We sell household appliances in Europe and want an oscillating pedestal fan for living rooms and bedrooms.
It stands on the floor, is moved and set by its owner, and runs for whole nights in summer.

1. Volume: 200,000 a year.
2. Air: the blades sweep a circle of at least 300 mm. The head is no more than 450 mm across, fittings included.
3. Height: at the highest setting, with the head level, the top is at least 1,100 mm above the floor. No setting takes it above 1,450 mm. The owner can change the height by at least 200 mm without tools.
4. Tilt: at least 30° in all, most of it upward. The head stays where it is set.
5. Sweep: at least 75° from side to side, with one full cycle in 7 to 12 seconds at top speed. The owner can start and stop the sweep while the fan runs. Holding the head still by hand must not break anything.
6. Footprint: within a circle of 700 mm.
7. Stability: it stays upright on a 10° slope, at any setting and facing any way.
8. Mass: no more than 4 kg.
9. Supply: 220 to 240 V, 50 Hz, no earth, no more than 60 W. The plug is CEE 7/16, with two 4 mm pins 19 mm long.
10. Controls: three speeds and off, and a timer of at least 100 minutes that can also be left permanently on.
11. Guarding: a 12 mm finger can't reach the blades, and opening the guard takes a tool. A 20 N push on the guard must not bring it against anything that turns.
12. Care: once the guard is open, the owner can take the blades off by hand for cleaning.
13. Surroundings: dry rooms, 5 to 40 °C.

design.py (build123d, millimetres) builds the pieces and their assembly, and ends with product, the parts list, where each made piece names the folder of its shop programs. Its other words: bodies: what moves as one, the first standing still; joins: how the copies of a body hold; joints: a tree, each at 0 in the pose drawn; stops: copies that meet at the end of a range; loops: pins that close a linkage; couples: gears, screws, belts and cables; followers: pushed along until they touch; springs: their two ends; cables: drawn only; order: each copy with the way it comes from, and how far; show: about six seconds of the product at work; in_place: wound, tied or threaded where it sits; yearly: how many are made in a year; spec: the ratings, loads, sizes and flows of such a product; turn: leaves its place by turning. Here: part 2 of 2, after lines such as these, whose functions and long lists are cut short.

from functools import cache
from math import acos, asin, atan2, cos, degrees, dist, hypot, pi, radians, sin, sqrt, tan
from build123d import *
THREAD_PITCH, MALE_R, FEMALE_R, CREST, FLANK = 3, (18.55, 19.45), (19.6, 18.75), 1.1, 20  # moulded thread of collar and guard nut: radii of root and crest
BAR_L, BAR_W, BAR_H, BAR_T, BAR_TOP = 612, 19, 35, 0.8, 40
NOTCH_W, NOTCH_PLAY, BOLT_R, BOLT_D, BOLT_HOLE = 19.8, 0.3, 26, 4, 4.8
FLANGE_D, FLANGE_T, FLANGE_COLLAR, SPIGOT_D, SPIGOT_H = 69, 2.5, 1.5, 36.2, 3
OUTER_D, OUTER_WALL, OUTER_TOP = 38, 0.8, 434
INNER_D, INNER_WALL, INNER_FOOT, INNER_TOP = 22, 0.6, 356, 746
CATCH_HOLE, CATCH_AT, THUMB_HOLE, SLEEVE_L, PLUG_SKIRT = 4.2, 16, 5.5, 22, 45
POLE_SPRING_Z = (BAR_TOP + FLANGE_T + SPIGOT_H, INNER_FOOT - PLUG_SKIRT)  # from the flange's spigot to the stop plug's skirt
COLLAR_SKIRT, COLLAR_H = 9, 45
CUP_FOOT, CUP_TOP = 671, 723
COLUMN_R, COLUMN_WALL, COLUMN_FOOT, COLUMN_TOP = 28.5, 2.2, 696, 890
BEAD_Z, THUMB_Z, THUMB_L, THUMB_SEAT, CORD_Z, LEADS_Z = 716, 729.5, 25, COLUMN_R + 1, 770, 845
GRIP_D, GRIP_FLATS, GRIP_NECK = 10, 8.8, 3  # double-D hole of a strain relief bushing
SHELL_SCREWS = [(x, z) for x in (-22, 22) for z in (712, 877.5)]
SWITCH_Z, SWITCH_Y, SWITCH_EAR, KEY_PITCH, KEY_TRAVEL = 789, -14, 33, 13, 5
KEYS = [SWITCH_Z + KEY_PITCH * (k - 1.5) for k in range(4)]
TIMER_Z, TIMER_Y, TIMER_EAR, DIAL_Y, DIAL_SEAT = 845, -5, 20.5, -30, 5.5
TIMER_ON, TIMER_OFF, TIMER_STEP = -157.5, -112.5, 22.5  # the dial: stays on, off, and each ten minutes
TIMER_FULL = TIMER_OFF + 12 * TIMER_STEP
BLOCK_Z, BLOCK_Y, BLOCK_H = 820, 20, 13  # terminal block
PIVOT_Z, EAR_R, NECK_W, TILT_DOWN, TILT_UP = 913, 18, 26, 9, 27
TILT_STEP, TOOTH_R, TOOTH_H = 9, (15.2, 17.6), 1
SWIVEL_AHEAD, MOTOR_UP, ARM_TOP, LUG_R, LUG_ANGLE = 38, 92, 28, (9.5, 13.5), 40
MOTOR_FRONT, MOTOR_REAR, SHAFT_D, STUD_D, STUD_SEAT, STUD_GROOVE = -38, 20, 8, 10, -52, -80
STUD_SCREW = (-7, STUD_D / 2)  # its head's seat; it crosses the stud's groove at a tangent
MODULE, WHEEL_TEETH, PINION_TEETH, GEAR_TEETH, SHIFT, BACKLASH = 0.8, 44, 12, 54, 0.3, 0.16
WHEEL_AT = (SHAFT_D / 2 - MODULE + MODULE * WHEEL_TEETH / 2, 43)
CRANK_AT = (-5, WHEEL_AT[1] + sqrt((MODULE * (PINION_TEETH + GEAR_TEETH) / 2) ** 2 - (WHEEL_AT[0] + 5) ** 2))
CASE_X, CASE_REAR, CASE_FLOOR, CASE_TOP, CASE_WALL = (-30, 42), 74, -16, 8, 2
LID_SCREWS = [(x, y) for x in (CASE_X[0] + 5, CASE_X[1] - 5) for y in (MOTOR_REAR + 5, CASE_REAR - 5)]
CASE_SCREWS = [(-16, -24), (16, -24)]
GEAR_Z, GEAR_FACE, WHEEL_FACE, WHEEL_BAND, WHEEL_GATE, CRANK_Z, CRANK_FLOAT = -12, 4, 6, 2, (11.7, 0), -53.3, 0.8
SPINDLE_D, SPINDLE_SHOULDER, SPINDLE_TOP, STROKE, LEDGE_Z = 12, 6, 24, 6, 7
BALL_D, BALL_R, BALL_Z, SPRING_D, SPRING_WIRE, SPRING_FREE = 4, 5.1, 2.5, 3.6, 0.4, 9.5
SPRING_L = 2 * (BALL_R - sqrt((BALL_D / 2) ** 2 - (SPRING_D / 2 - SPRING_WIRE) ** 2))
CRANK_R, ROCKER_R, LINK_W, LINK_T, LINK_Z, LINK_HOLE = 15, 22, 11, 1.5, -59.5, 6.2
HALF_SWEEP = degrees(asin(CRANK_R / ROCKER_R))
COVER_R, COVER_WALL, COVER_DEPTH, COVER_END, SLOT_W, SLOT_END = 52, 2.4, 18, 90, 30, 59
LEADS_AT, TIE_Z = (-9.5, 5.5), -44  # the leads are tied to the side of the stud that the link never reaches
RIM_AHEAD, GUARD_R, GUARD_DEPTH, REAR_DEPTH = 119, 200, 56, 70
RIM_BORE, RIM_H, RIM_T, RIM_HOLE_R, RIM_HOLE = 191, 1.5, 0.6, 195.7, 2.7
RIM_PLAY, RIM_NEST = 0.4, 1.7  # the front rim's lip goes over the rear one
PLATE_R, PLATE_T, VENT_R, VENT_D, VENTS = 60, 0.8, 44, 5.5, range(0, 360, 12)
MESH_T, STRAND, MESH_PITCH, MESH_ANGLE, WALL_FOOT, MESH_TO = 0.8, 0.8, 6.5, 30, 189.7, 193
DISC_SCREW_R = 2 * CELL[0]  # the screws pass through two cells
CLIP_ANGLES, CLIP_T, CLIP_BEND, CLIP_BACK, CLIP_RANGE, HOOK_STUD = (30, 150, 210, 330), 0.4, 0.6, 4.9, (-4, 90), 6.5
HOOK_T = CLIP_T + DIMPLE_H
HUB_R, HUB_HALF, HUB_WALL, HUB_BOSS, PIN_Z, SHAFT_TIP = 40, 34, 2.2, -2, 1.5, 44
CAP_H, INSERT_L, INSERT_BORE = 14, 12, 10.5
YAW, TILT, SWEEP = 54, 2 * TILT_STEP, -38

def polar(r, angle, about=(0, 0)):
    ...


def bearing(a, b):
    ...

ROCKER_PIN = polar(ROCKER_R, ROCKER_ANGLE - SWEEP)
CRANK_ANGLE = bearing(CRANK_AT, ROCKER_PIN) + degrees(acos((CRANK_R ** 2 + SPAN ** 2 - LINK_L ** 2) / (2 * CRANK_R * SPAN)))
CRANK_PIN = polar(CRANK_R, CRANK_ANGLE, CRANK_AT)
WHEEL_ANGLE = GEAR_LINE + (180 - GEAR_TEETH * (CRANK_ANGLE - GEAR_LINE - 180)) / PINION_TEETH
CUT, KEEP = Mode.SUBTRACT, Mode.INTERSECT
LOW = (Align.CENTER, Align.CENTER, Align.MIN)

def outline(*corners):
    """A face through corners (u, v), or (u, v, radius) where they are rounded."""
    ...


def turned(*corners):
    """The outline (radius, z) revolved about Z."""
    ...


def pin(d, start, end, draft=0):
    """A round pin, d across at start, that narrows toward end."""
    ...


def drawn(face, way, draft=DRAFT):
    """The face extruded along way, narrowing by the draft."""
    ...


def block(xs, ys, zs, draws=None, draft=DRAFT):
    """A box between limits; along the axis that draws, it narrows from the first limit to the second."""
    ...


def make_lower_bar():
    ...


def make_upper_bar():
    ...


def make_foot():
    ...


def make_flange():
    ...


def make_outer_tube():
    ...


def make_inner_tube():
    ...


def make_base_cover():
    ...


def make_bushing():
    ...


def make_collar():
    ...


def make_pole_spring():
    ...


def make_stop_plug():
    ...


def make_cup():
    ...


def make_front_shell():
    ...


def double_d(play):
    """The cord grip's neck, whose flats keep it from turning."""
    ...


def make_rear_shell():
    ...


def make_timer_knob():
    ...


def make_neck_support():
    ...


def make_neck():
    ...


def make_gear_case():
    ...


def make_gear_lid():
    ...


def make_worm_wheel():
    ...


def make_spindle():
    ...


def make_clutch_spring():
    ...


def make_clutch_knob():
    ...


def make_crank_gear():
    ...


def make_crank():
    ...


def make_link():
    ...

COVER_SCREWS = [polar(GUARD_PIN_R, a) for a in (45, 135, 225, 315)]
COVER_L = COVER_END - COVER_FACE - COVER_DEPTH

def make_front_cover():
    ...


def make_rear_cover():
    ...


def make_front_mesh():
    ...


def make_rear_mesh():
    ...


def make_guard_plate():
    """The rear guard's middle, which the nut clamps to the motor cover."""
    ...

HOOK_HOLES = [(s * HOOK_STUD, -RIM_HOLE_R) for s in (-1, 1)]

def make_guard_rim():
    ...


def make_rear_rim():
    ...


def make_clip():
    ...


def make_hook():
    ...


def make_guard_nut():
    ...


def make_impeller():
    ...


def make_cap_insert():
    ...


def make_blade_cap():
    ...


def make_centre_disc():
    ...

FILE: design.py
# ---------------------------------------------------------------- bought units

def make_motor():
    with BuildPart() as motor:
        add(Rot(-90, 0, 0) * turned((0, MOTOR_FRONT - 5), (11, MOTOR_FRONT - 5), (11, MOTOR_FRONT), (37, MOTOR_FRONT, 3), (37, MOTOR_REAR, 3),
                                    (5.5, MOTOR_REAR), (5.5, MOTOR_REAR + 2.5), (0, MOTOR_REAR + 2.5)))
        with BuildSketch(Plane.XZ):
            RectangleRounded(75, 75, 18)
        extrude(amount=20)
        add(turned((0, -30), (8, -30), (8, STUD_SEAT), (STUD_D / 2, STUD_SEAT), (STUD_D / 2, STUD_GROOVE + 2), (3.2, STUD_GROOVE + 2), (3.2, STUD_GROOVE - 2),
                   (STUD_D / 2, STUD_GROOVE - 2), (STUD_D / 2, STUD_GROOVE - 6), (0, STUD_GROOVE - 6)))
        add([pin(SHAFT_D + 0.04, (0, MOTOR_FRONT - 5, 0), (0, MOTOR_REAR + 5, 0))] + [pin(4, (x, MOTOR_FRONT, z), (x, MOTOR_FRONT + 8, z)) for x, z in COVER_SCREWS]
            + [pin(4, (x, MOTOR_REAR, z), (x, MOTOR_REAR - 8, z)) for x, z in CASE_SCREWS], mode=CUT)
    return motor.part


def make_motor_shaft():
    lead, r, mesh = pi * MODULE, SHAFT_D / 2, -RIM_AHEAD - WHEEL_AT[1]
    start = mesh + radians((WHEEL_ANGLE - 180) % (360 / WHEEL_TEETH)) * MODULE * WHEEL_TEETH / 2 - 4 * lead
    half = lambda x: lead / 4 + BACKLASH / 2 + (x - r + MODULE) * tan(radians(20))
    groove = Plane.XZ * outline(*((x, s * half(x)) for x, s in ((r - 2.25 * MODULE, -1), (r + 0.1, -1), (r + 0.1, 1), (r - 2.25 * MODULE, 1))))
    turn = Solid.sweep(groove, Wire([Edge.make_helix(lead, lead, r)]), is_frenet=True)
    with BuildPart() as shaft:
        add([pin(SHAFT_D, (0, 0, mesh - 12), (0, 0, SHAFT_TIP)), pin(3, (-8, 0, PIN_Z), (8, 0, PIN_Z))])
        for k in range(7):
            add(Pos(0, 0, start + k * lead) * turn, mode=CUT, clean=False)
    return shaft.part


def make_cable_tie():
    """Round the stud's collar and the leads' sleeve."""
    with BuildPart() as tie:
        for grow, mode in ((1, Mode.ADD), (0, CUT)):
            collar, sleeve, turn = 8 + grow, 3 + grow, degrees(acos(5 / hypot(*LEADS_AT)))
            toward = bearing((0, 0), LEADS_AT)
            with BuildSketch():
                with BuildLine():
                    big, small = CenterArc((0, 0), collar, toward + turn, 360 - 2 * turn), CenterArc(LEADS_AT, sleeve, toward - turn, 2 * turn)
                    Line(big @ 1, small @ 0)
                    Line(small @ 1, big @ 0)
                make_face()
            extrude(amount=2.5, mode=mode)
    return tie.part


def make_capacitor():
    with BuildPart() as capacitor:
        add([block((5, 35), (-16, 3), (0, 12)), block((-3.5, 6), (-3.5, 3), (0, 2))])
        Hole(1.6)
    return capacitor.part


def make_switch():
    with BuildPart() as switch:
        add([block((-10, 10), (0, 16), (-27, 27)), block((-5, 5), (0, 1), (-SWITCH_EAR - 4, SWITCH_EAR + 4))])
        add([block((-1.5, 1.5), (16, 20), (z - SWITCH_Z - 0.3, z - SWITCH_Z + 0.3)) for z in KEYS])
        add([block((-2.1, 2.1), (0, 12), (z - SWITCH_Z - 1.6, z - SWITCH_Z + 1.6)) for z in KEYS], mode=CUT)
        add([pin(3.2, (0, 0, s * SWITCH_EAR), (0, 1, s * SWITCH_EAR)) for s in (-1, 1)], mode=CUT)
    return switch.part


def make_key():
    with BuildPart() as key:
        add(block((-7.5, 7.5), (-22, -KEY_TRAVEL), (-4.8, 4.8)))
        fillet(key.faces().sort_by(Axis.Y)[0].edges(), 1.5)
        add(block((-2, 2), (-KEY_TRAVEL, 6), (-1.5, 1.5)))
    return key.part


def make_timer():
    with BuildPart() as timer:
        add([pin(32, (0, -14, 0), (0, 6, 0)), block((-TIMER_EAR - 3, TIMER_EAR + 3), (0, 1), (-3.5, 3.5))])
        add([block((x - 1.5, x + 1.5), (6, 10), (-8.3, -7.7)) for x in (-5, 5)])
        add([pin(6.1, (0, -14, 0), (0, 0, 0))] + [pin(3.2, (s * TIMER_EAR, 0, 0), (s * TIMER_EAR, 1, 0)) for s in (-1, 1)], mode=CUT)
    return timer.part


def make_timer_shaft():
    with BuildPart() as shaft:
        add(pin(6, (0, 0, DIAL_Y - 0.5 - TIMER_Y), (0, 0, DIAL_SEAT)))
        add(block((-4, 4), (1.5, 4), (-1, DIAL_SEAT)), mode=CUT)
    return shaft.part


def make_terminal_block():
    with BuildPart() as terminals:
        Box(16, 16, BLOCK_H, align=LOW)
        Hole(1.6)
        add([pin(3.2, (x, y, BLOCK_H), (x, y, BLOCK_H - 4)) for x in (-4, 4) for y in (-4, 4)], mode=CUT)
    return terminals.part


def make_cord_grip():
    with BuildPart() as grip:
        add(turned((0, -GRIP_NECK), (GRIP_D / 2 + 0.6, -GRIP_NECK), (GRIP_D / 2 - 0.4, -7), (0, -7)) & block((-GRIP_FLATS / 2, GRIP_FLATS / 2), (-GRIP_D, GRIP_D), (-7, 0)))
        add([drawn(double_d(0), (0, 0, -GRIP_NECK), 0), pin(13, (0, 0, 0), (0, 0, 2))])
        Hole(3)
    return grip.part


def make_plug():
    with BuildPart() as plug:
        extrude(Plane.XZ * Face(Wire.make_polygon([(-17.5, 7), (-11, 0), (11, 0), (17.5, 7), (11, 14), (-11, 14)])), 32, (0, 1, 0))
        add([pin(9, (0, 0, 7), (0, -14, 7), 5)] + [pin(4, (x, 32, 7), (x, 51, 7)) for x in (-9.5, 9.5)])
    return plug.part


def make_thumb_screw():
    return turned((0, -THUMB_L), (1.75, -THUMB_L), (2.5, 0.75 - THUMB_L), (2.5, 0), (4.5, 0), (4.5, 3), (7.5, 3), (7.5, 9, 1.5), (0, 9))


# ---------------------------------------------------------------- standard parts

@cache
def screw(d, length, head, height, tip=0):
    point = [(0, -length), (0.1 * d, -length), (d / 2, tip - length)] if tip else [(0, -length), (d / 2, -length)]
    return turned(*point, (d / 2, 0), (head / 2, 0), (head / 2, height, height * 0.55), (0, height))


def tapping(length, d=2.9):
    return screw(d, length, 1.9 * d, 0.83 * d, 0.8 * d)


def washer(bore, outside, t):
    return turned((bore / 2, 0), (outside / 2, 0), (outside / 2, t), (bore / 2, t))


def hexagon(flats, height, bore=0, shank=0):
    with BuildPart() as part:
        with BuildSketch():
            RegularPolygon(flats / 2, 6, major_radius=False)
        extrude(amount=height)
        add(pin(bore, (0, 0, 0), (0, 0, -shank or height)), mode=Mode.ADD if shank else CUT)
    return part.part


def make_wing_nut():
    with BuildPart() as nut:
        add(turned((0, 0), (6, 0), (4.8, 7.8), (0, 7.8)))
        for s in (-1, 1):
            extrude(Plane.XZ * outline((s * 4, 2.8), (s * 7, 2.8), (s * 15, 9, 2), (s * 15, 15.6, 3), (s * 9, 15.6, 2), (s * 4, 7.8)), 1.2, both=True)
        Hole(3)
    return nut.part


def make_rivet():
    grip, d, head, high, dome = RIM_T + HOOK_T, 2.5, 4.375, 1.5, 2.345
    with BuildPart() as rivet:
        with BuildSketch(Plane.XZ):
            with BuildLine():
                RadiusArc((0, high), (head / 2, 0), dome)
                Polyline((head / 2, 0), (d / 2, 0), (d / 2, -grip), (head / 2, -grip))
                RadiusArc((head / 2, -grip), (0, -grip - high), dome)
                Line((0, -grip - high), (0, high))
            make_face()
        revolve()
    return rivet.part


COLUMN = Rot(0, 0, YAW)
SUPPORT = COLUMN * Pos(0, 0, PIVOT_Z)
NECK = SUPPORT * Rot(-TILT, 0, 0)
HEAD = NECK * Pos(0, -SWIVEL_AHEAD, MOTOR_UP) * Rot(0, 0, SWEEP)
FAN = HEAD * Pos(0, -RIM_AHEAD, 0) * Rot(90, 0, 0)
WHEEL = HEAD * Pos(*WHEEL_AT) * Rot(0, 0, WHEEL_ANGLE)
CRANK = HEAD * Pos(*CRANK_AT) * Rot(0, 0, CRANK_ANGLE)
DIAL = COLUMN * Pos(0, DIAL_Y - 0.5, TIMER_Z) * Rot(90, 0, 0)
CLIPS = [FAN * Rot(0, 0, a) * Pos(RIM_HOLE_R, 0) for a in CLIP_ANGLES]
THUMB = COLUMN * Pos(0, THUMB_SEAT, THUMB_Z) * Rot(-90, 0, 0)  # tight on its seat; its shank pins the tube through the hole
PLUG = Rot(0, 0, 17) * Pos(0, 380, 0)  # cord and plug lie behind the pole
FLIP, REAR, RIGHT, LEFT = Rot(0, 180, 0), Rot(-90, 0, 0), Rot(0, 90, 0), Rot(0, -90, 0)

if __name__ == "__main__":
    foot, clip, rivet, key, grip = make_foot(), make_clip(), make_rivet(), make_key(), make_cord_grip()
    ball, wide_washer, seat = Solid.make_sphere(BALL_D / 2), washer(3.2, 9, 0.8), Pos(0, 0, RIM_H + HOOK_T)
    pivots = [HEAD * Pos(*ROCKER_PIN, LINK_Z + LINK_T + 0.3), HEAD * Pos(*CRANK_PIN, LINK_Z) * FLIP, CRANK * Pos(0, 0, GEAR_Z + GEAR_FACE)]
    disc_seats = [FAN * Pos(s * DISC_SCREW_R, 0, GUARD_DEPTH - MESH_T) * FLIP for s in (-1, 1)]
    assembly = Compound(children=[
        Pos(0, 0, BAR_TOP) * make_lower_bar(),  # Lower bar-1
        Pos(0, 0, BAR_TOP) * Rot(0, 0, 90) * make_upper_bar(),  # Upper bar-1
        *[Rot(0, 0, a) * Pos(BAR_L / 2, 0, BAR_TOP) * foot for a in (0, 180, 90, 270)],  # Foot
        Pos(0, 0, BAR_TOP) * make_flange(),  # Flange-1
        *[Pos(*polar(BOLT_R, a), BAR_TOP - BAR_T) * FLIP * screw(BOLT_D, 6, 8, 3.1) for a in (0, 180, 90, 270)],  # Base screw
        Pos(0, 0, BAR_TOP + FLANGE_T) * make_outer_tube(),  # Outer tube-1
        Location() * make_base_cover(),  # Base cover-1
        Pos(0, 0, OUTER_TOP) * make_bushing(),  # Bushing-1
        Pos(0, 0, OUTER_TOP - COLLAR_SKIRT) * make_collar(),  # Collar-1
        Pos(0, 0, POLE_SPRING_Z[0]) * make_pole_spring(),  # Pole spring-1
        COLUMN * Pos(0, 0, INNER_FOOT) * make_inner_tube(),  # Inner tube-1
        COLUMN * Pos(0, 0, INNER_FOOT) * make_stop_plug(),  # Stop plug-1
        COLUMN * make_cup(),  # Cup-1
        COLUMN * make_front_shell(),  # Front shell-1
        COLUMN * make_rear_shell(),  # Rear shell-1
        *[COLUMN * Pos(x, 2.5, z) * REAR * tapping(13) for x, z in SHELL_SCREWS],  # Shell screw

        COLUMN * Pos(0, 12, THUMB_Z) * Rot(90, 0, 0) * turned((2.5, 0), (3, 0), (3, -6), (2.5, -6)),  # Socket insert-1
        THUMB * make_thumb_screw(),  # Thumb screw-1
        COLUMN * Pos(0, SWITCH_Y, SWITCH_Z) * make_switch(),  # Switch-1
        *[COLUMN * Pos(0, SWITCH_Y, z) * key for z in KEYS],  # Key
        COLUMN * Pos(0, TIMER_Y, TIMER_Z) * make_timer(),  # Timer-1
        DIAL * make_timer_shaft(),  # Timer shaft-1
        DIAL * make_timer_knob(),  # Timer knob-1
        *[COLUMN * Pos(0, SWITCH_Y + 1, SWITCH_Z + s * SWITCH_EAR) * REAR * tapping(9.5) for s in (-1, 1)],  # Control screw
        *[COLUMN * Pos(s * TIMER_EAR, TIMER_Y + 1, TIMER_Z) * REAR * tapping(9.5) for s in (-1, 1)],  # Control screw
        *[COLUMN * Pos(0, COLUMN_R, z) * REAR * grip for z in (CORD_Z, LEADS_Z)],  # Cord grip

        COLUMN * Pos(0, BLOCK_Y, BLOCK_Z) * Rot(90, 0, 0) * make_terminal_block(),  # Terminal block-1
        COLUMN * Pos(0, BLOCK_Y - BLOCK_H, BLOCK_Z) * Rot(90, 0, 0) * tapping(19),  # Block screw-1
        PLUG * make_plug(),  # Plug-1
        SUPPORT * make_neck_support(),  # Neck support-1
        SUPPORT * Pos(-3, 0, 0) * LEFT * Rot(0, 0, 90) * hexagon(10, 4, 6, 30),  # Tilt bolt-1
        SUPPORT * Pos(NECK_W / 2, 0, 0) * RIGHT * washer(6.4, 12, 1.6),  # Tilt washer-1
        SUPPORT * Pos(NECK_W / 2 + 1.6, 0, 0) * RIGHT * washer(6.4, 12, 0.5),  # Wave washer-1
        SUPPORT * Pos(NECK_W / 2 + 2.1, 0, 0) * RIGHT * make_wing_nut(),  # Wing nut-1
        NECK * make_neck(),  # Neck-1
        NECK * Pos(*STUD_SCREW, STUD_GROOVE) * Pos(0, -SWIVEL_AHEAD, MOTOR_UP) * LEFT * tapping(19),  # Stud screw-1
        HEAD * Pos(0, 0, STUD_SEAT - 2) * washer(10.5, 20, 2),  # Thrust washer-1
        HEAD * make_motor(),  # Motor-1
        HEAD * Pos(0, 0, TIE_Z) * make_cable_tie(),  # Cable tie-1
        FAN * make_motor_shaft(),  # Motor shaft-1
        HEAD * make_gear_case(),  # Gear case-1
        *[HEAD * Pos(x, MOTOR_REAR + 2.5, z) * REAR * screw(4, 8, 8, 3.1) for x, z in CASE_SCREWS],  # Motor screw
        *[HEAD * Pos(x, MOTOR_FRONT - 2.5, z) * Rot(90, 0, 0) * screw(4, 8, 8, 3.1) for x, z in COVER_SCREWS],  # Motor screw
        HEAD * make_gear_lid(),  # Gear lid-1
        HEAD * Pos(*LID_SCREWS[1], CASE_TOP + CASE_WALL) * make_capacitor(),  # Capacitor-1
        *[HEAD * Pos(*p, CASE_TOP + CASE_WALL + 2 * (p == LID_SCREWS[1])) * tapping(13) for p in LID_SCREWS],  # Lid screw
        WHEEL * make_worm_wheel(),  # Worm wheel-1
        WHEEL * make_spindle(),  # Spindle-1
        WHEEL * Pos(-SPRING_L / 2, 0, BALL_Z) * RIGHT * make_clutch_spring(),  # Clutch spring-1
        *[WHEEL * Pos(s * BALL_R, 0, BALL_Z) * ball for s in (1, -1)],  # Ball
        WHEEL * Pos(0, 0, SPINDLE_TOP) * make_clutch_knob(),  # Clutch knob-1
        WHEEL * Pos(0, 0, SPINDLE_TOP + 2.5) * tapping(13),  # Knob screw-1
        CRANK * make_crank_gear(),  # Crank gear-1
        CRANK * make_crank(),  # Crank-1
        HEAD * Pos(*ROCKER_PIN, LINK_Z) * Rot(0, 0, bearing(ROCKER_PIN, CRANK_PIN)) * make_link(),  # Link-1
        *[p * wide_washer for p in pivots],  # Pivot washer
        *[p * Pos(0, 0, 0.8) * tapping(6.5) for p in pivots],  # Pivot screw
        FAN * Pos(0, 0, -REAR_DEPTH) * make_front_cover(),  # Front cover-1
        HEAD * Pos(0, COVER_END - COVER_L, 0) * REAR * make_rear_cover(),  # Rear cover-1
        HEAD * Pos(0, COVER_END, 0) * REAR * tapping(13),  # Cover screw-1
        FAN * Pos(0, 0, -REAR_DEPTH) * make_guard_plate(),  # Guard plate-1
        FAN * FLIP * make_rear_mesh(),  # Rear mesh-1
        FAN * make_front_mesh(),  # Front mesh-1
        FAN * make_guard_rim(),  # Guard rim-1
        FAN * FLIP * make_rear_rim(),  # Rear rim-1
        FAN * Pos(0, 0, PLATE_T - REAR_DEPTH) * make_guard_nut(),  # Guard nut-1
        FAN * make_impeller(),  # Impeller-1
        FAN * Pos(0, 0, HUB_HALF) * make_blade_cap(),  # Blade cap-1
        FAN * Pos(0, 0, HUB_HALF) * make_cap_insert(),  # Cap insert-1
        FAN * Pos(0, 0, GUARD_DEPTH) * make_centre_disc(),  # Centre disc-1
        *[p * wide_washer for p in disc_seats],  # Disc washer
        *[p * Pos(0, 0, 0.8) * tapping(6.5) for p in disc_seats],  # Disc screw
        *[place * clip for place in CLIPS],  # Clip
        FAN * Rot(0, 0, -90) * Pos(RIM_HOLE_R, 0) * make_hook(),  # Hook-1
        *[place * seat * rivet for place in CLIPS + [FAN * Pos(p) for p in HOOK_HOLES]],  # Rivet
        FAN * Pos(0, RIM_HOLE_R, RIM_H) * screw(2.5, 8, 5, 2.1),  # Rim screw-1
        FAN * Pos(0, RIM_HOLE_R, -RIM_H) * FLIP * hexagon(5, 2.75, 2.5),  # Rim nut-1
    ])


def at(place, *point):
    return [round(v, 4) for v in (place * Pos(*point)).position]


def way(place, *direction):
    return [round(v, 6) for v in (place * Pos(*direction)).position - place.position]


def copies(name, *numbers):
    return [f"{name}-{n}" for n in numbers]


def put(names, place, direction, travel, **more):
    return {"put": names.split(", ") if isinstance(names, str) else names, "from": way(place, *direction), "travel": travel, **more}


def screwed(name, place, thread, travel):
    """A nut that runs down so much moulded thread."""
    return {"put": [name], "path": [way(place, 0, 0, thread), way(place, 0, 0, travel)], "lead": THREAD_PITCH, "at": at(place, 0, 0, 0)}


def joint(name, kind, on, moves, place, axis, **more):
    return {"name": name, "type": kind, "on": on, "moves": moves, "at": at(place, 0, 0, 0), "axis": way(place, *axis), **more}


def core(colour, *points, d=1.5):
    """A wire through (body, place, point, direction)."""
    return {"d": d, "finish": f"{colour} plastic", "through": [[body, at(place, *p), way(place, *to)] for body, place, p, to in points]}


def motor_lead(colour, *points):
    """From points in the column, through the sleeve, into the motor."""
    return core(colour, *(("column", COLUMN, p, to) for p, to in points), *SLEEVE)


def made(material, finish, *names, **more):
    return {n: {"folder": n.lower().replace(" ", "_"), "material": material, "finish": finish, **more} for n in names}


def thread(male, d, pitch, start, end, **hand):
    return {"threads": [{"male": male, "d": d, "pitch": pitch, "from": [0, 0, start], "to": [0, 0, end], **hand}]}


X, Y, Z, BACK_X, BACK_Y, DOWN, FLOOR = (1, 0, 0), (0, 1, 0), (0, 0, 1), (-1, 0, 0), (0, -1, 0), (0, 0, -1), Location()
WHITE, PAINT = "white plastic", "white paint"
LOOSE = 240  # turn of the collar that frees the tube
TILT_LIFT = TOOTH_H + 0.1  # the wing nut is backed off so far to free the teeth
LOWEST = OUTER_TOP - COLLAR_SKIRT + COLLAR_H + THREAD_PITCH * LOOSE / 360 - CUP_FOOT
HIGHEST = OUTER_TOP - SLEEVE_L - INNER_FOOT
TURNS = WHEEL_TEETH * GEAR_TEETH / PINION_TEETH
MOTOR = "capacitor fan motor 230 V 50 W, double-insulated (class II), 3 speeds, with thermal fuse, swivel stud and worm shaft with a left-hand M8 end"
SWITCH, TIMER = "four-key interlocked fan switch 250 V 2 A", "clockwork timer switch 120 min with a stay-on position, 250 V 2 A"
TAPS = [(0, SWITCH_Y + 20, z) for z in KEYS]
CONTACTS = [(x, TIMER_Y + 10, TIMER_Z - 8) for x in (-5, 5)]
LIVE, NEUTRAL = ((x, BLOCK_Y - BLOCK_H / 2, BLOCK_Z + 8) for x in (-4, 4))
CORD = [("stand", PLUG, (0, -14, 7), BACK_Y), ("stand", PLUG, (0, -280, 3), BACK_Y), ("stand", PLUG, (0, -325, 60), Z), ("stand", PLUG, (0, -335, 400), Z),
        ("column", COLUMN, (25, 48, 720), Z), ("column", COLUMN, (0, 36, CORD_Z), BACK_Y), ("column", COLUMN, (0, 19, CORD_Z), BACK_Y)]
SLEEVE = [("column", COLUMN, (0, 19, LEADS_Z), Y), ("column", COLUMN, (0, 34, LEADS_Z), Y), ("column", COLUMN, (-12, 63, 873), (-0.5, 0, 1)),
          ("neck", NECK, (-31, 0, 5), (0.4, -1, 0.25)), ("head", HEAD, (-11.5, 7.3, -53), (0.2, -0.3, 1)),
          ("head", HEAD, (*LEADS_AT, TIE_Z), (0.1, -0.1, 1)), ("head", HEAD, (*LEADS_AT, -34.5), Z)]  # a slack loop for tilt and sweep, 195 long from grip to tie, that hangs below link and crank

product = {
    "name": "Oscillating pedestal fan, 40 cm",
    "yearly": 200000,
    "pieces": {
        **made("steel DC01", PAINT, "Lower bar", "Upper bar", "Flange", "Front mesh", "Rear mesh", "Guard rim", "Rear rim", "Guard plate", "Hook"),
        **made("steel C45", PAINT, "Clip"),
        **made("steel DC01", "zinc steel", "Link"),
        **made("mild steel S235", PAINT, "Outer tube"),
        **made("mild steel S235", "chrome", "Inner tube"),
        **made("stainless steel 304", "stainless steel", "Clutch spring"),
        **made("PP", WHITE, "Foot", "Base cover", "Stop plug", "Centre disc", "Timer knob", "Collar", "Guard nut", "Blade cap"),
        **made("PP", "#e9e7df plastic", "Impeller"),
        **made("PP V0", WHITE, "Front cover", "Rear cover"),
        **made("ABS", WHITE, "Bushing", "Cup", "Clutch knob"),
        **made("ABS V0", WHITE, "Front shell", "Rear shell"),
        **made("PA6-GF30", WHITE, "Neck", "Neck support"),
        **made("PA6", WHITE, "Gear case", "Gear lid", "Crank gear"),
        **made("acetal (POM)", WHITE, "Worm wheel", "Spindle", "Crank"),
        "Motor": {"bought": MOTOR, "finish": "zinc steel", "material": "steel", "grams": 880,
                  "threads": [{"male": False, "d": 4, "pitch": 0.7, "from": [x, y, z], "to": [x, y + depth, z]}
                              for holes, y, depth in ((COVER_SCREWS, MOTOR_FRONT, 8), (CASE_SCREWS, MOTOR_REAR, -8)) for x, z in holes]},
        "Motor shaft": {"bought": MOTOR, "finish": "steel", "material": "steel", "grams": 80, **thread(True, SHAFT_D, 1.25, HUB_HALF - 3, SHAFT_TIP, left=True)},
        "Capacitor": {"bought": "motor run capacitor 1.2 uF 450 V", "finish": "black plastic", "material": "PP", "grams": 10},
        "Switch": {"bought": SWITCH, "finish": "black plastic", "material": "PA6", "grams": 20},
        "Key": {"bought": SWITCH, "finish": "light grey plastic", "material": "ABS", "grams": 2},
        "Timer": {"bought": TIMER, "finish": "black plastic", "material": "PA6", "grams": 30},
        "Timer shaft": {"bought": TIMER, "finish": "steel", "material": "steel", "grams": 5},
        "Plug": {"bought": "mains plug CEE 7/16 250 V 2.5 A, moulded on its cord", "finish": WHITE, "material": "PVC", "grams": 20},
        "Terminal block": {"bought": "two-pole screw terminal block 250 V 3 A, 8 mm pitch", "finish": WHITE, "material": "PA6", "grams": 3},
        "Cable tie": {"bought": "cable tie 2.5 x 100, heat-stabilised", "finish": WHITE, "material": "PA6", "grams": 0.3},
        "Cap insert": {"bought": "blind hexagon moulding insert M8 left-hand, 11 x 12", "finish": "brass", "material": "brass", "grams": 6, **thread(False, SHAFT_D, 1.25, 0, INSERT_BORE, left=True)},
        **{name: {"bought": "large washer ISO 7093 M3, 3.2 x 9 x 0.8", "finish": "zinc steel", "material": "steel", "grams": 0.4} for name in ("Pivot washer", "Disc washer")},
        "Cord grip": {"bought": "strain relief grommet, cord clamp that a 10 x 8.8 double-D hole squeezes shut", "finish": WHITE, "material": "PA6", "grams": 1},
        "Thumb screw": {"bought": "thumb screw M5x25 with plastic head", "finish": WHITE, "material": "steel", "grams": 5, **thread(True, 5, 0.8, 0, -THUMB_L)},
        "Rivet": {"bought": "RIVET 2.5x1.2", "finish": PAINT},
        "Pole spring": {"bought": "compression spring, 1.4 mm wire, 35 mm outside and 730 mm long when free, 38 working coils, ends closed and ground", "finish": "steel", "material": "steel", "grams": 51},
        **{name: {"bought": size} for name, size in {  # the M4 screws carry a thread-locking patch
            "Base screw": "ISO7045 M4x6", "Motor screw": "ISO7045 M4x8", "Rim screw": "ISO7045 M2.5x8", "Rim nut": "ISO10511 M2.5", "Socket insert": "INSERT M5x6",
            "Tilt bolt": "ISO4017 M6x30", "Tilt washer": "ISO7089 M6", "Wave washer": "DIN137 M6", "Wing nut": "DIN315 M6", "Thrust washer": "NYLON M10",
            "Shell screw": "TAPPING 2.9x13", "Lid screw": "TAPPING 2.9x13", "Knob screw": "TAPPING 2.9x13", "Cover screw": "TAPPING 2.9x13", "Block screw": "TAPPING 2.9x19",
            "Control screw": "TAPPING 2.9x9.5", "Pivot screw": "TAPPING 2.9x6.5", "Disc screw": "TAPPING 2.9x6.5", "Stud screw": "TAPPING 2.9x19", "Ball": "BALL 4"}.items()},
    },
    "bodies": {
        "stand": [],
        "collar": ["Collar-1"],
        "column": ["Inner tube-1", "Stop plug-1", "Cup-1", "Front shell-1", "Rear shell-1", "Socket insert-1", "Thumb screw-1", "Switch-1", "Timer-1", "Neck support-1",
                   "Tilt bolt-1", "Terminal block-1", "Block screw-1", *copies("Shell screw", 1, 2, 3, 4), *copies("Control screw", 1, 2, 3, 4), *copies("Cord grip", 1, 2)],
        "dial": ["Timer shaft-1", "Timer knob-1"],
        **{f"key {n}": [f"Key-{n}"] for n in (1, 2, 3, 4)},
        "wing nut": ["Wing nut-1"],
        "neck": ["Neck-1", "Tilt washer-1", "Wave washer-1", "Stud screw-1", "Thrust washer-1", "Pivot washer-1", "Pivot screw-1"],
        "head": ["Motor-1", "Cable tie-1", "Gear case-1", "Gear lid-1", "Capacitor-1", "Front cover-1", "Rear cover-1", "Cover screw-1", "Guard nut-1", "Centre disc-1", "Hook-1",
                 "Rim screw-1", "Rim nut-1", "Rear mesh-1", "Front mesh-1", "Guard rim-1", "Rear rim-1", "Guard plate-1", *copies("Disc washer", 1, 2), *copies("Disc screw", 1, 2),
                 *copies("Lid screw", 1, 2, 3, 4), *copies("Motor screw", *range(1, 7)), *copies("Rivet", *range(1, 7))],
        "rotor": ["Motor shaft-1", "Impeller-1", "Blade cap-1", "Cap insert-1"],
        "wheel": ["Worm wheel-1"],
        "spindle": ["Spindle-1", "Clutch spring-1", "Clutch knob-1", "Knob screw-1"],
        **{f"ball {n}": [f"Ball-{n}"] for n in (1, 2)},
        "crank": ["Crank gear-1", "Crank-1", *copies("Pivot washer", 2, 3), *copies("Pivot screw", 2, 3)],
        "link": ["Link-1"],
        **{f"clip {n}": [f"Clip-{n}"] for n in (1, 2, 3, 4)},
    },
    "joins": [
        *([f"Foot-{n}", bar, "snap"] for n, bar in zip((1, 2, 3, 4), ["Lower bar-1"] * 2 + ["Upper bar-1"] * 2)),
        ["Outer tube-1", "Flange-1", "weld"],  # TIG, all round
        ["Rear mesh-1", "Guard plate-1", "weld"], ["Rear mesh-1", "Rear rim-1", "weld"], ["Front mesh-1", "Guard rim-1", "weld"],  # resistance welds at the strands' ends
        ["Blade cap-1", "Cap insert-1", "overmould"], ["Socket insert-1", "Rear shell-1", "press"], ["Tilt bolt-1", "Neck support-1", "press"],
        ["Base cover-1", "Upper bar-1", "rests"], ["Base cover-1", "Lower bar-1", "rests"],
        ["Bushing-1", "Outer tube-1", "snap"], ["Stop plug-1", "Inner tube-1", "snap"], ["Cup-1", "Rear shell-1", "snap"], ["Cup-1", "Front shell-1", "snap"],
        *([f"Cord grip-{n}", "Rear shell-1", "snap"] for n in (1, 2)),
        ["Timer knob-1", "Timer shaft-1", "press"], ["Cable tie-1", "Motor-1", "tie"],
    ],
    "joints": [
        joint("collar", "screw", "stand", "collar", Pos(0, 0, OUTER_TOP), Z, pitch=THREAD_PITCH, range=[0, 5 * 360], comes_out=True),
        joint("height", "turn-slide", "stand", "column", Pos(0, 0, OUTER_TOP), Z, range={"slide": [LOWEST, HIGHEST], "turn": [-180, 180]}, after={"collar": LOOSE}, holds_by=["Bushing-1", "Inner tube-1"]),  # the collar's cone squeezes the fingers; they are drawn just touching
        joint("timer", "hinge", "column", "dial", DIAL, DOWN, range=[TIMER_ON, TIMER_FULL], holds_by=["Timer-1", "Timer shaft-1"]),
        *(joint(f"key {n}", "slide", "column", f"key {n}", COLUMN * Pos(0, SWITCH_Y, z), Y, range=[0, KEY_TRAVEL], holds_by=["Switch-1", f"Key-{n}"]) for n, z in enumerate(KEYS, 1)),
        joint("wing nut", "screw", "column", "wing nut", SUPPORT, X, pitch=1, range=[0, 13 * 360], comes_out=True),
        joint("tilt", "turn-slide", "column", "neck", SUPPORT, BACK_X, range={"slide": [-TILT_LIFT, 0], "turn": [-TILT_DOWN - TILT, TILT_UP - TILT]},
              after={"wing nut": 360 * TILT_LIFT, "tilt.slide": -TILT_LIFT}, holds_by=["Neck-1", "Neck support-1"]),
        joint("sweep", "hinge", "neck", "head", HEAD, Z, range=[-HALF_SWEEP - SWEEP - 0.3, HALF_SWEEP - SWEEP + 0.3]),
        joint("fan", "hinge", "head", "rotor", FAN, DOWN),
        joint("wheel", "hinge", "head", "wheel", WHEEL, Z),
        joint("clutch", "slide", "wheel", "spindle", WHEEL, Z, range=[0, STROKE], holds_by=["Ball-1", "Gear lid-1"]),  # pulled up, spindle and crank stand still while the wheel runs on
        *(joint(f"ball {n}", "slide", "spindle", f"ball {n}", WHEEL * Pos(0, 0, BALL_Z), out, range=[-1, 0]) for n, out in ((1, X), (2, BACK_X))),
        joint("crank", "hinge", "head", "crank", CRANK * Pos(0, 0, GEAR_Z), Z),
        joint("link", "hinge", "crank", "link", HEAD * Pos(*CRANK_PIN, LINK_Z), Z),
        *(joint(f"clip {n}", "hinge", "head", f"clip {n}", place, DOWN, range=list(CLIP_RANGE), holds_by=[f"Clip-{n}", "Rear rim-1"]) for n, place in enumerate(CLIPS, 1)),
    ],
    "stops": [
        {"joint": "height.slide", "at": LOWEST, "between": ["Cup-1", "Collar-1"]}, {"joint": "height.slide", "at": HIGHEST, "between": ["Stop plug-1", "Bushing-1"]},
        *({"joint": "tilt.turn", "at": end - TILT, "between": ["Neck-1", "Neck support-1"]} for end in (-TILT_DOWN, TILT_UP)),
        {"joint": "clutch", "at": 0, "between": ["Spindle-1", "Gear case-1"]}, {"joint": "clutch", "at": STROKE, "between": ["Spindle-1", "Gear lid-1"]},
        *({"joint": f"clip {n}", "at": end, "between": [f"Clip-{n}", "Guard rim-1"]} for n in (1, 2, 3, 4) for end in CLIP_RANGE),
    ],
    "loops": [{"between": ["link", "neck"], "at": at(HEAD, *ROCKER_PIN, LINK_Z), "axis": way(HEAD, *Z)}],
    "couples": [
        {"follows": "wheel", "drive": "fan", "ratio": 1 / WHEEL_TEETH, "between": ["Worm wheel-1", "Motor shaft-1"]},
        {"follows": "crank", "drive": "wheel", "ratio": -PINION_TEETH / GEAR_TEETH, "between": ["Crank gear-1", "Spindle-1"]},
    ],
    "followers": [{"joint": f"ball {n}", "between": [f"Ball-{n}", "Worm wheel-1", "Gear lid-1"], "toward": 1} for n in (1, 2)],
    "springs": [{"copy": "Clutch spring-1", "from": ["ball 2", at(WHEEL, -SPRING_L / 2, 0, BALL_Z)], "to": ["ball 1", at(WHEEL, SPRING_L / 2, 0, BALL_Z)]},
                {"copy": "Pole spring-1", "from": ["stand", at(FLOOR, 0, 0, POLE_SPRING_Z[0])], "to": ["column", at(FLOOR, 0, 0, POLE_SPRING_Z[1])]}],

    "cables": [
        core("white", *CORD, d=6),
        *(core(colour, *CORD, ("column", COLUMN, (x, y, BLOCK_Z - 8), Z)) for colour, (x, y, _) in (("brown", LIVE), ("blue", NEUTRAL))),
        core("brown", ("column", COLUMN, LIVE, Z), ("column", COLUMN, CONTACTS[0], BACK_Y)),
        core("brown", ("column", COLUMN, CONTACTS[1], Y), ("column", COLUMN, (14, 8, BLOCK_Z), DOWN), ("column", COLUMN, TAPS[3], BACK_Y)),
        *(motor_lead(colour, (tap, Y), ((-12 - 2 * k, 11, BLOCK_Z), Z)) for k, (colour, tap) in enumerate(zip(("black", "white", "red"), TAPS))),
        motor_lead("blue", (NEUTRAL, Z)),
        core("white", *SLEEVE, d=6),  # the leads' second insulation, clamped in the upper grip
        *(core("yellow", ("head", HEAD, (x, LID_SCREWS[1][1] - 16, 17), BACK_Y), ("head", HEAD, (x, MOTOR_REAR, 22), BACK_Y)) for x in (-14, 4)),
    ],
    "order": [
        {"group": "gear case", "steps": [
            {"put": ["Gear case-1"]}, put("Crank gear-1", HEAD, Z, 30), put("Crank-1", HEAD, DOWN, 55), put("Pivot washer-3", HEAD, Z, 25), put("Pivot screw-3", HEAD, Z, 30)]},
        {"group": "clutch", "steps": [{"put": ["Spindle-1"]}, put("Clutch spring-1", WHEEL, X, 15), put("Ball-1", WHEEL, X, 10), put("Ball-2", WHEEL, BACK_X, 10),
                                      put("Worm wheel-1", WHEEL, DOWN, 25)]},  # the wheel shuts the balls in
        {"group": "neck", "steps": [{"put": ["Neck-1"]}, put("Link-1", HEAD, Z, 10), put("Pivot washer-1", HEAD, Z, 10), put("Pivot screw-1", HEAD, Z, 15)]},

        {"group": "motor", "steps": [
            {"put": ["Motor-1", "Motor shaft-1"]}, {"put": ["Cable tie-1"], "in_place": "tied"},
            put("@gear case", HEAD, Y, 45), put(copies("Motor screw", 1, 2), HEAD, Y, 12),
            put("@clutch", HEAD, Z, 60),  # gears and balls are greased
            put("Gear lid-1", HEAD, Z, 40), put("Capacitor-1", HEAD, Z, 30), put(copies("Lid screw", 1, 2, 3, 4), HEAD, Z, 30),
            put("Front cover-1", FAN, Z, 140), put(copies("Motor screw", 3, 4, 5, 6), FAN, Z, 30), put("Rear cover-1", HEAD, Y, 130), put("Cover screw-1", HEAD, Y, 20),
            put("Clutch knob-1", HEAD, Z, 40), put("Knob screw-1", HEAD, Z, 60), put("Thrust washer-1", HEAD, DOWN, 40), put("@neck", HEAD, DOWN, 40),
            put("Stud screw-1", NECK, BACK_X, 22), put("Pivot washer-2", HEAD, DOWN, 3), put("Pivot screw-2", HEAD, DOWN, 8)]},
        {"group": "rear shell", "steps": [{"put": ["Rear shell-1"]}, put("Socket insert-1", COLUMN, BACK_Y, 20), put(copies("Cord grip", 1, 2), COLUMN, Y, 12),
                                          put("Terminal block-1", COLUMN, BACK_Y, 25), put("Block screw-1", COLUMN, BACK_Y, 30)]},
        {"group": "head", "steps": [
            {"put": ["Neck support-1"]}, put("@motor", SUPPORT, X, 40), put("Tilt bolt-1", SUPPORT, BACK_X, 45), put("Tilt washer-1", SUPPORT, X, 20),
            put("Wave washer-1", SUPPORT, X, 20), put("Wing nut-1", SUPPORT, X, 20)]},
        {"group": "column", "steps": [
            {"put": ["Front shell-1"]}, put(["Switch-1", *copies("Key", 1, 2, 3, 4)], COLUMN, Y, 45), put("Timer knob-1", COLUMN, Y, 45), put("Timer-1, Timer shaft-1", COLUMN, Y, 45),
            put(copies("Control screw", 1, 2, 3, 4), COLUMN, Y, 20), put("@head", COLUMN, Y, 30),
            put("@rear shell", COLUMN, Y, 35),  # cord and leads are threaded and wired before this step
            put(copies("Shell screw", 1, 2, 3, 4), COLUMN, Y, 40), put("Cup-1", COLUMN, DOWN, 40)]},
        {"group": "pole", "steps": [{"put": ["Flange-1"]}, put("Outer tube-1", FLOOR, Z, 20)]},
        {"group": "slide", "steps": [{"put": ["Inner tube-1"]}, put("Stop plug-1", FLOOR, DOWN, 30)]},
        {"group": "rear guard", "steps": [{"put": ["Rear mesh-1"]}, put("Guard plate-1", FAN, DOWN, 10), put("Rear rim-1", FAN, DOWN, 75)]},
        {"group": "cap", "steps": [{"put": ["Cap insert-1"]}, put("Blade cap-1", FAN, Z, 20)]},
        {"group": "front guard", "steps": [
            {"put": ["Front mesh-1"]}, put("Guard rim-1", FAN, Z, 65), put("Hook-1", FAN, BACK_Y, 15),
            put(copies("Rivet", 5, 6), FAN, Z, 10),  # their inner heads are set after they go in
            put("Centre disc-1", FAN, Z, 10), put(copies("Disc washer", 1, 2), FAN, DOWN, 10), put(copies("Disc screw", 1, 2), FAN, DOWN, 15)]},
        {"put": ["Lower bar-1"]}, put("Upper bar-1", FLOOR, Z, 40), *(put(f"Foot-{n}", FLOOR, out, 25) for n, out in enumerate((X, BACK_X, Y, BACK_Y), 1)),
        put("@pole", FLOOR, Z, 20), put(copies("Base screw", 1, 2, 3, 4), FLOOR, DOWN, 45), put("Base cover-1", FLOOR, Z, 440),
        put("Pole spring-1", FLOOR, Z, 400), put("@slide", FLOOR, Z, 130), put("Bushing-1", FLOOR, Z, 350), screwed("Collar-1", FLOOR, 15, 325),
        put("@column", FLOOR, Z, 100), put("Thumb screw-1", COLUMN, Y, 45),
        put("@rear guard", FAN, Z, 120), screwed("Guard nut-1", FAN, 15, 105), put("Impeller-1", FAN, Z, 90), put("@cap", FAN, Z, 20),
        {"put": ["@front guard"], "path": [way(FAN, 0, 0, RIM_NEST + 0.15), way(FAN, 0, -4, 0), way(FAN, 0, 0, 65)]},
        *(put(f"Clip-{n}", place, X, 15) for n, place in enumerate(CLIPS, 1)),
        put(copies("Rivet", 1, 2, 3, 4), FAN, Z, 10),  # the clips are riveted on with the hook, and only swung shut here
        put("Rim screw-1", FAN, Z, 15), put("Rim nut-1", FAN, DOWN, 10),
        put("Plug-1", FLOOR, Z, 20),  # it comes on its cord, with the column
    ],
    "show": [
        {"move": {"timer": 90}, "seconds": 0.5}, {"move": {"key 2": KEY_TRAVEL}, "seconds": 0.3},
        {"move": {"fan": 360 * TURNS}, "seconds": 5, "steady": True}, {"move": {"clutch": STROKE}, "seconds": 0.4},
    ],
    "spec": {"volts": 230, "watts": 50, "size": [None, None, 1250], "grams": 3645,
             "work": [{"drive": "clutch", "by": "finger", "out": "clutch", "travel": STROKE}, {"drive": "fan", "by": "motor", "out": "crank", "travel": round(360 / TURNS, 1)}]},  # in one turn of the motor
}
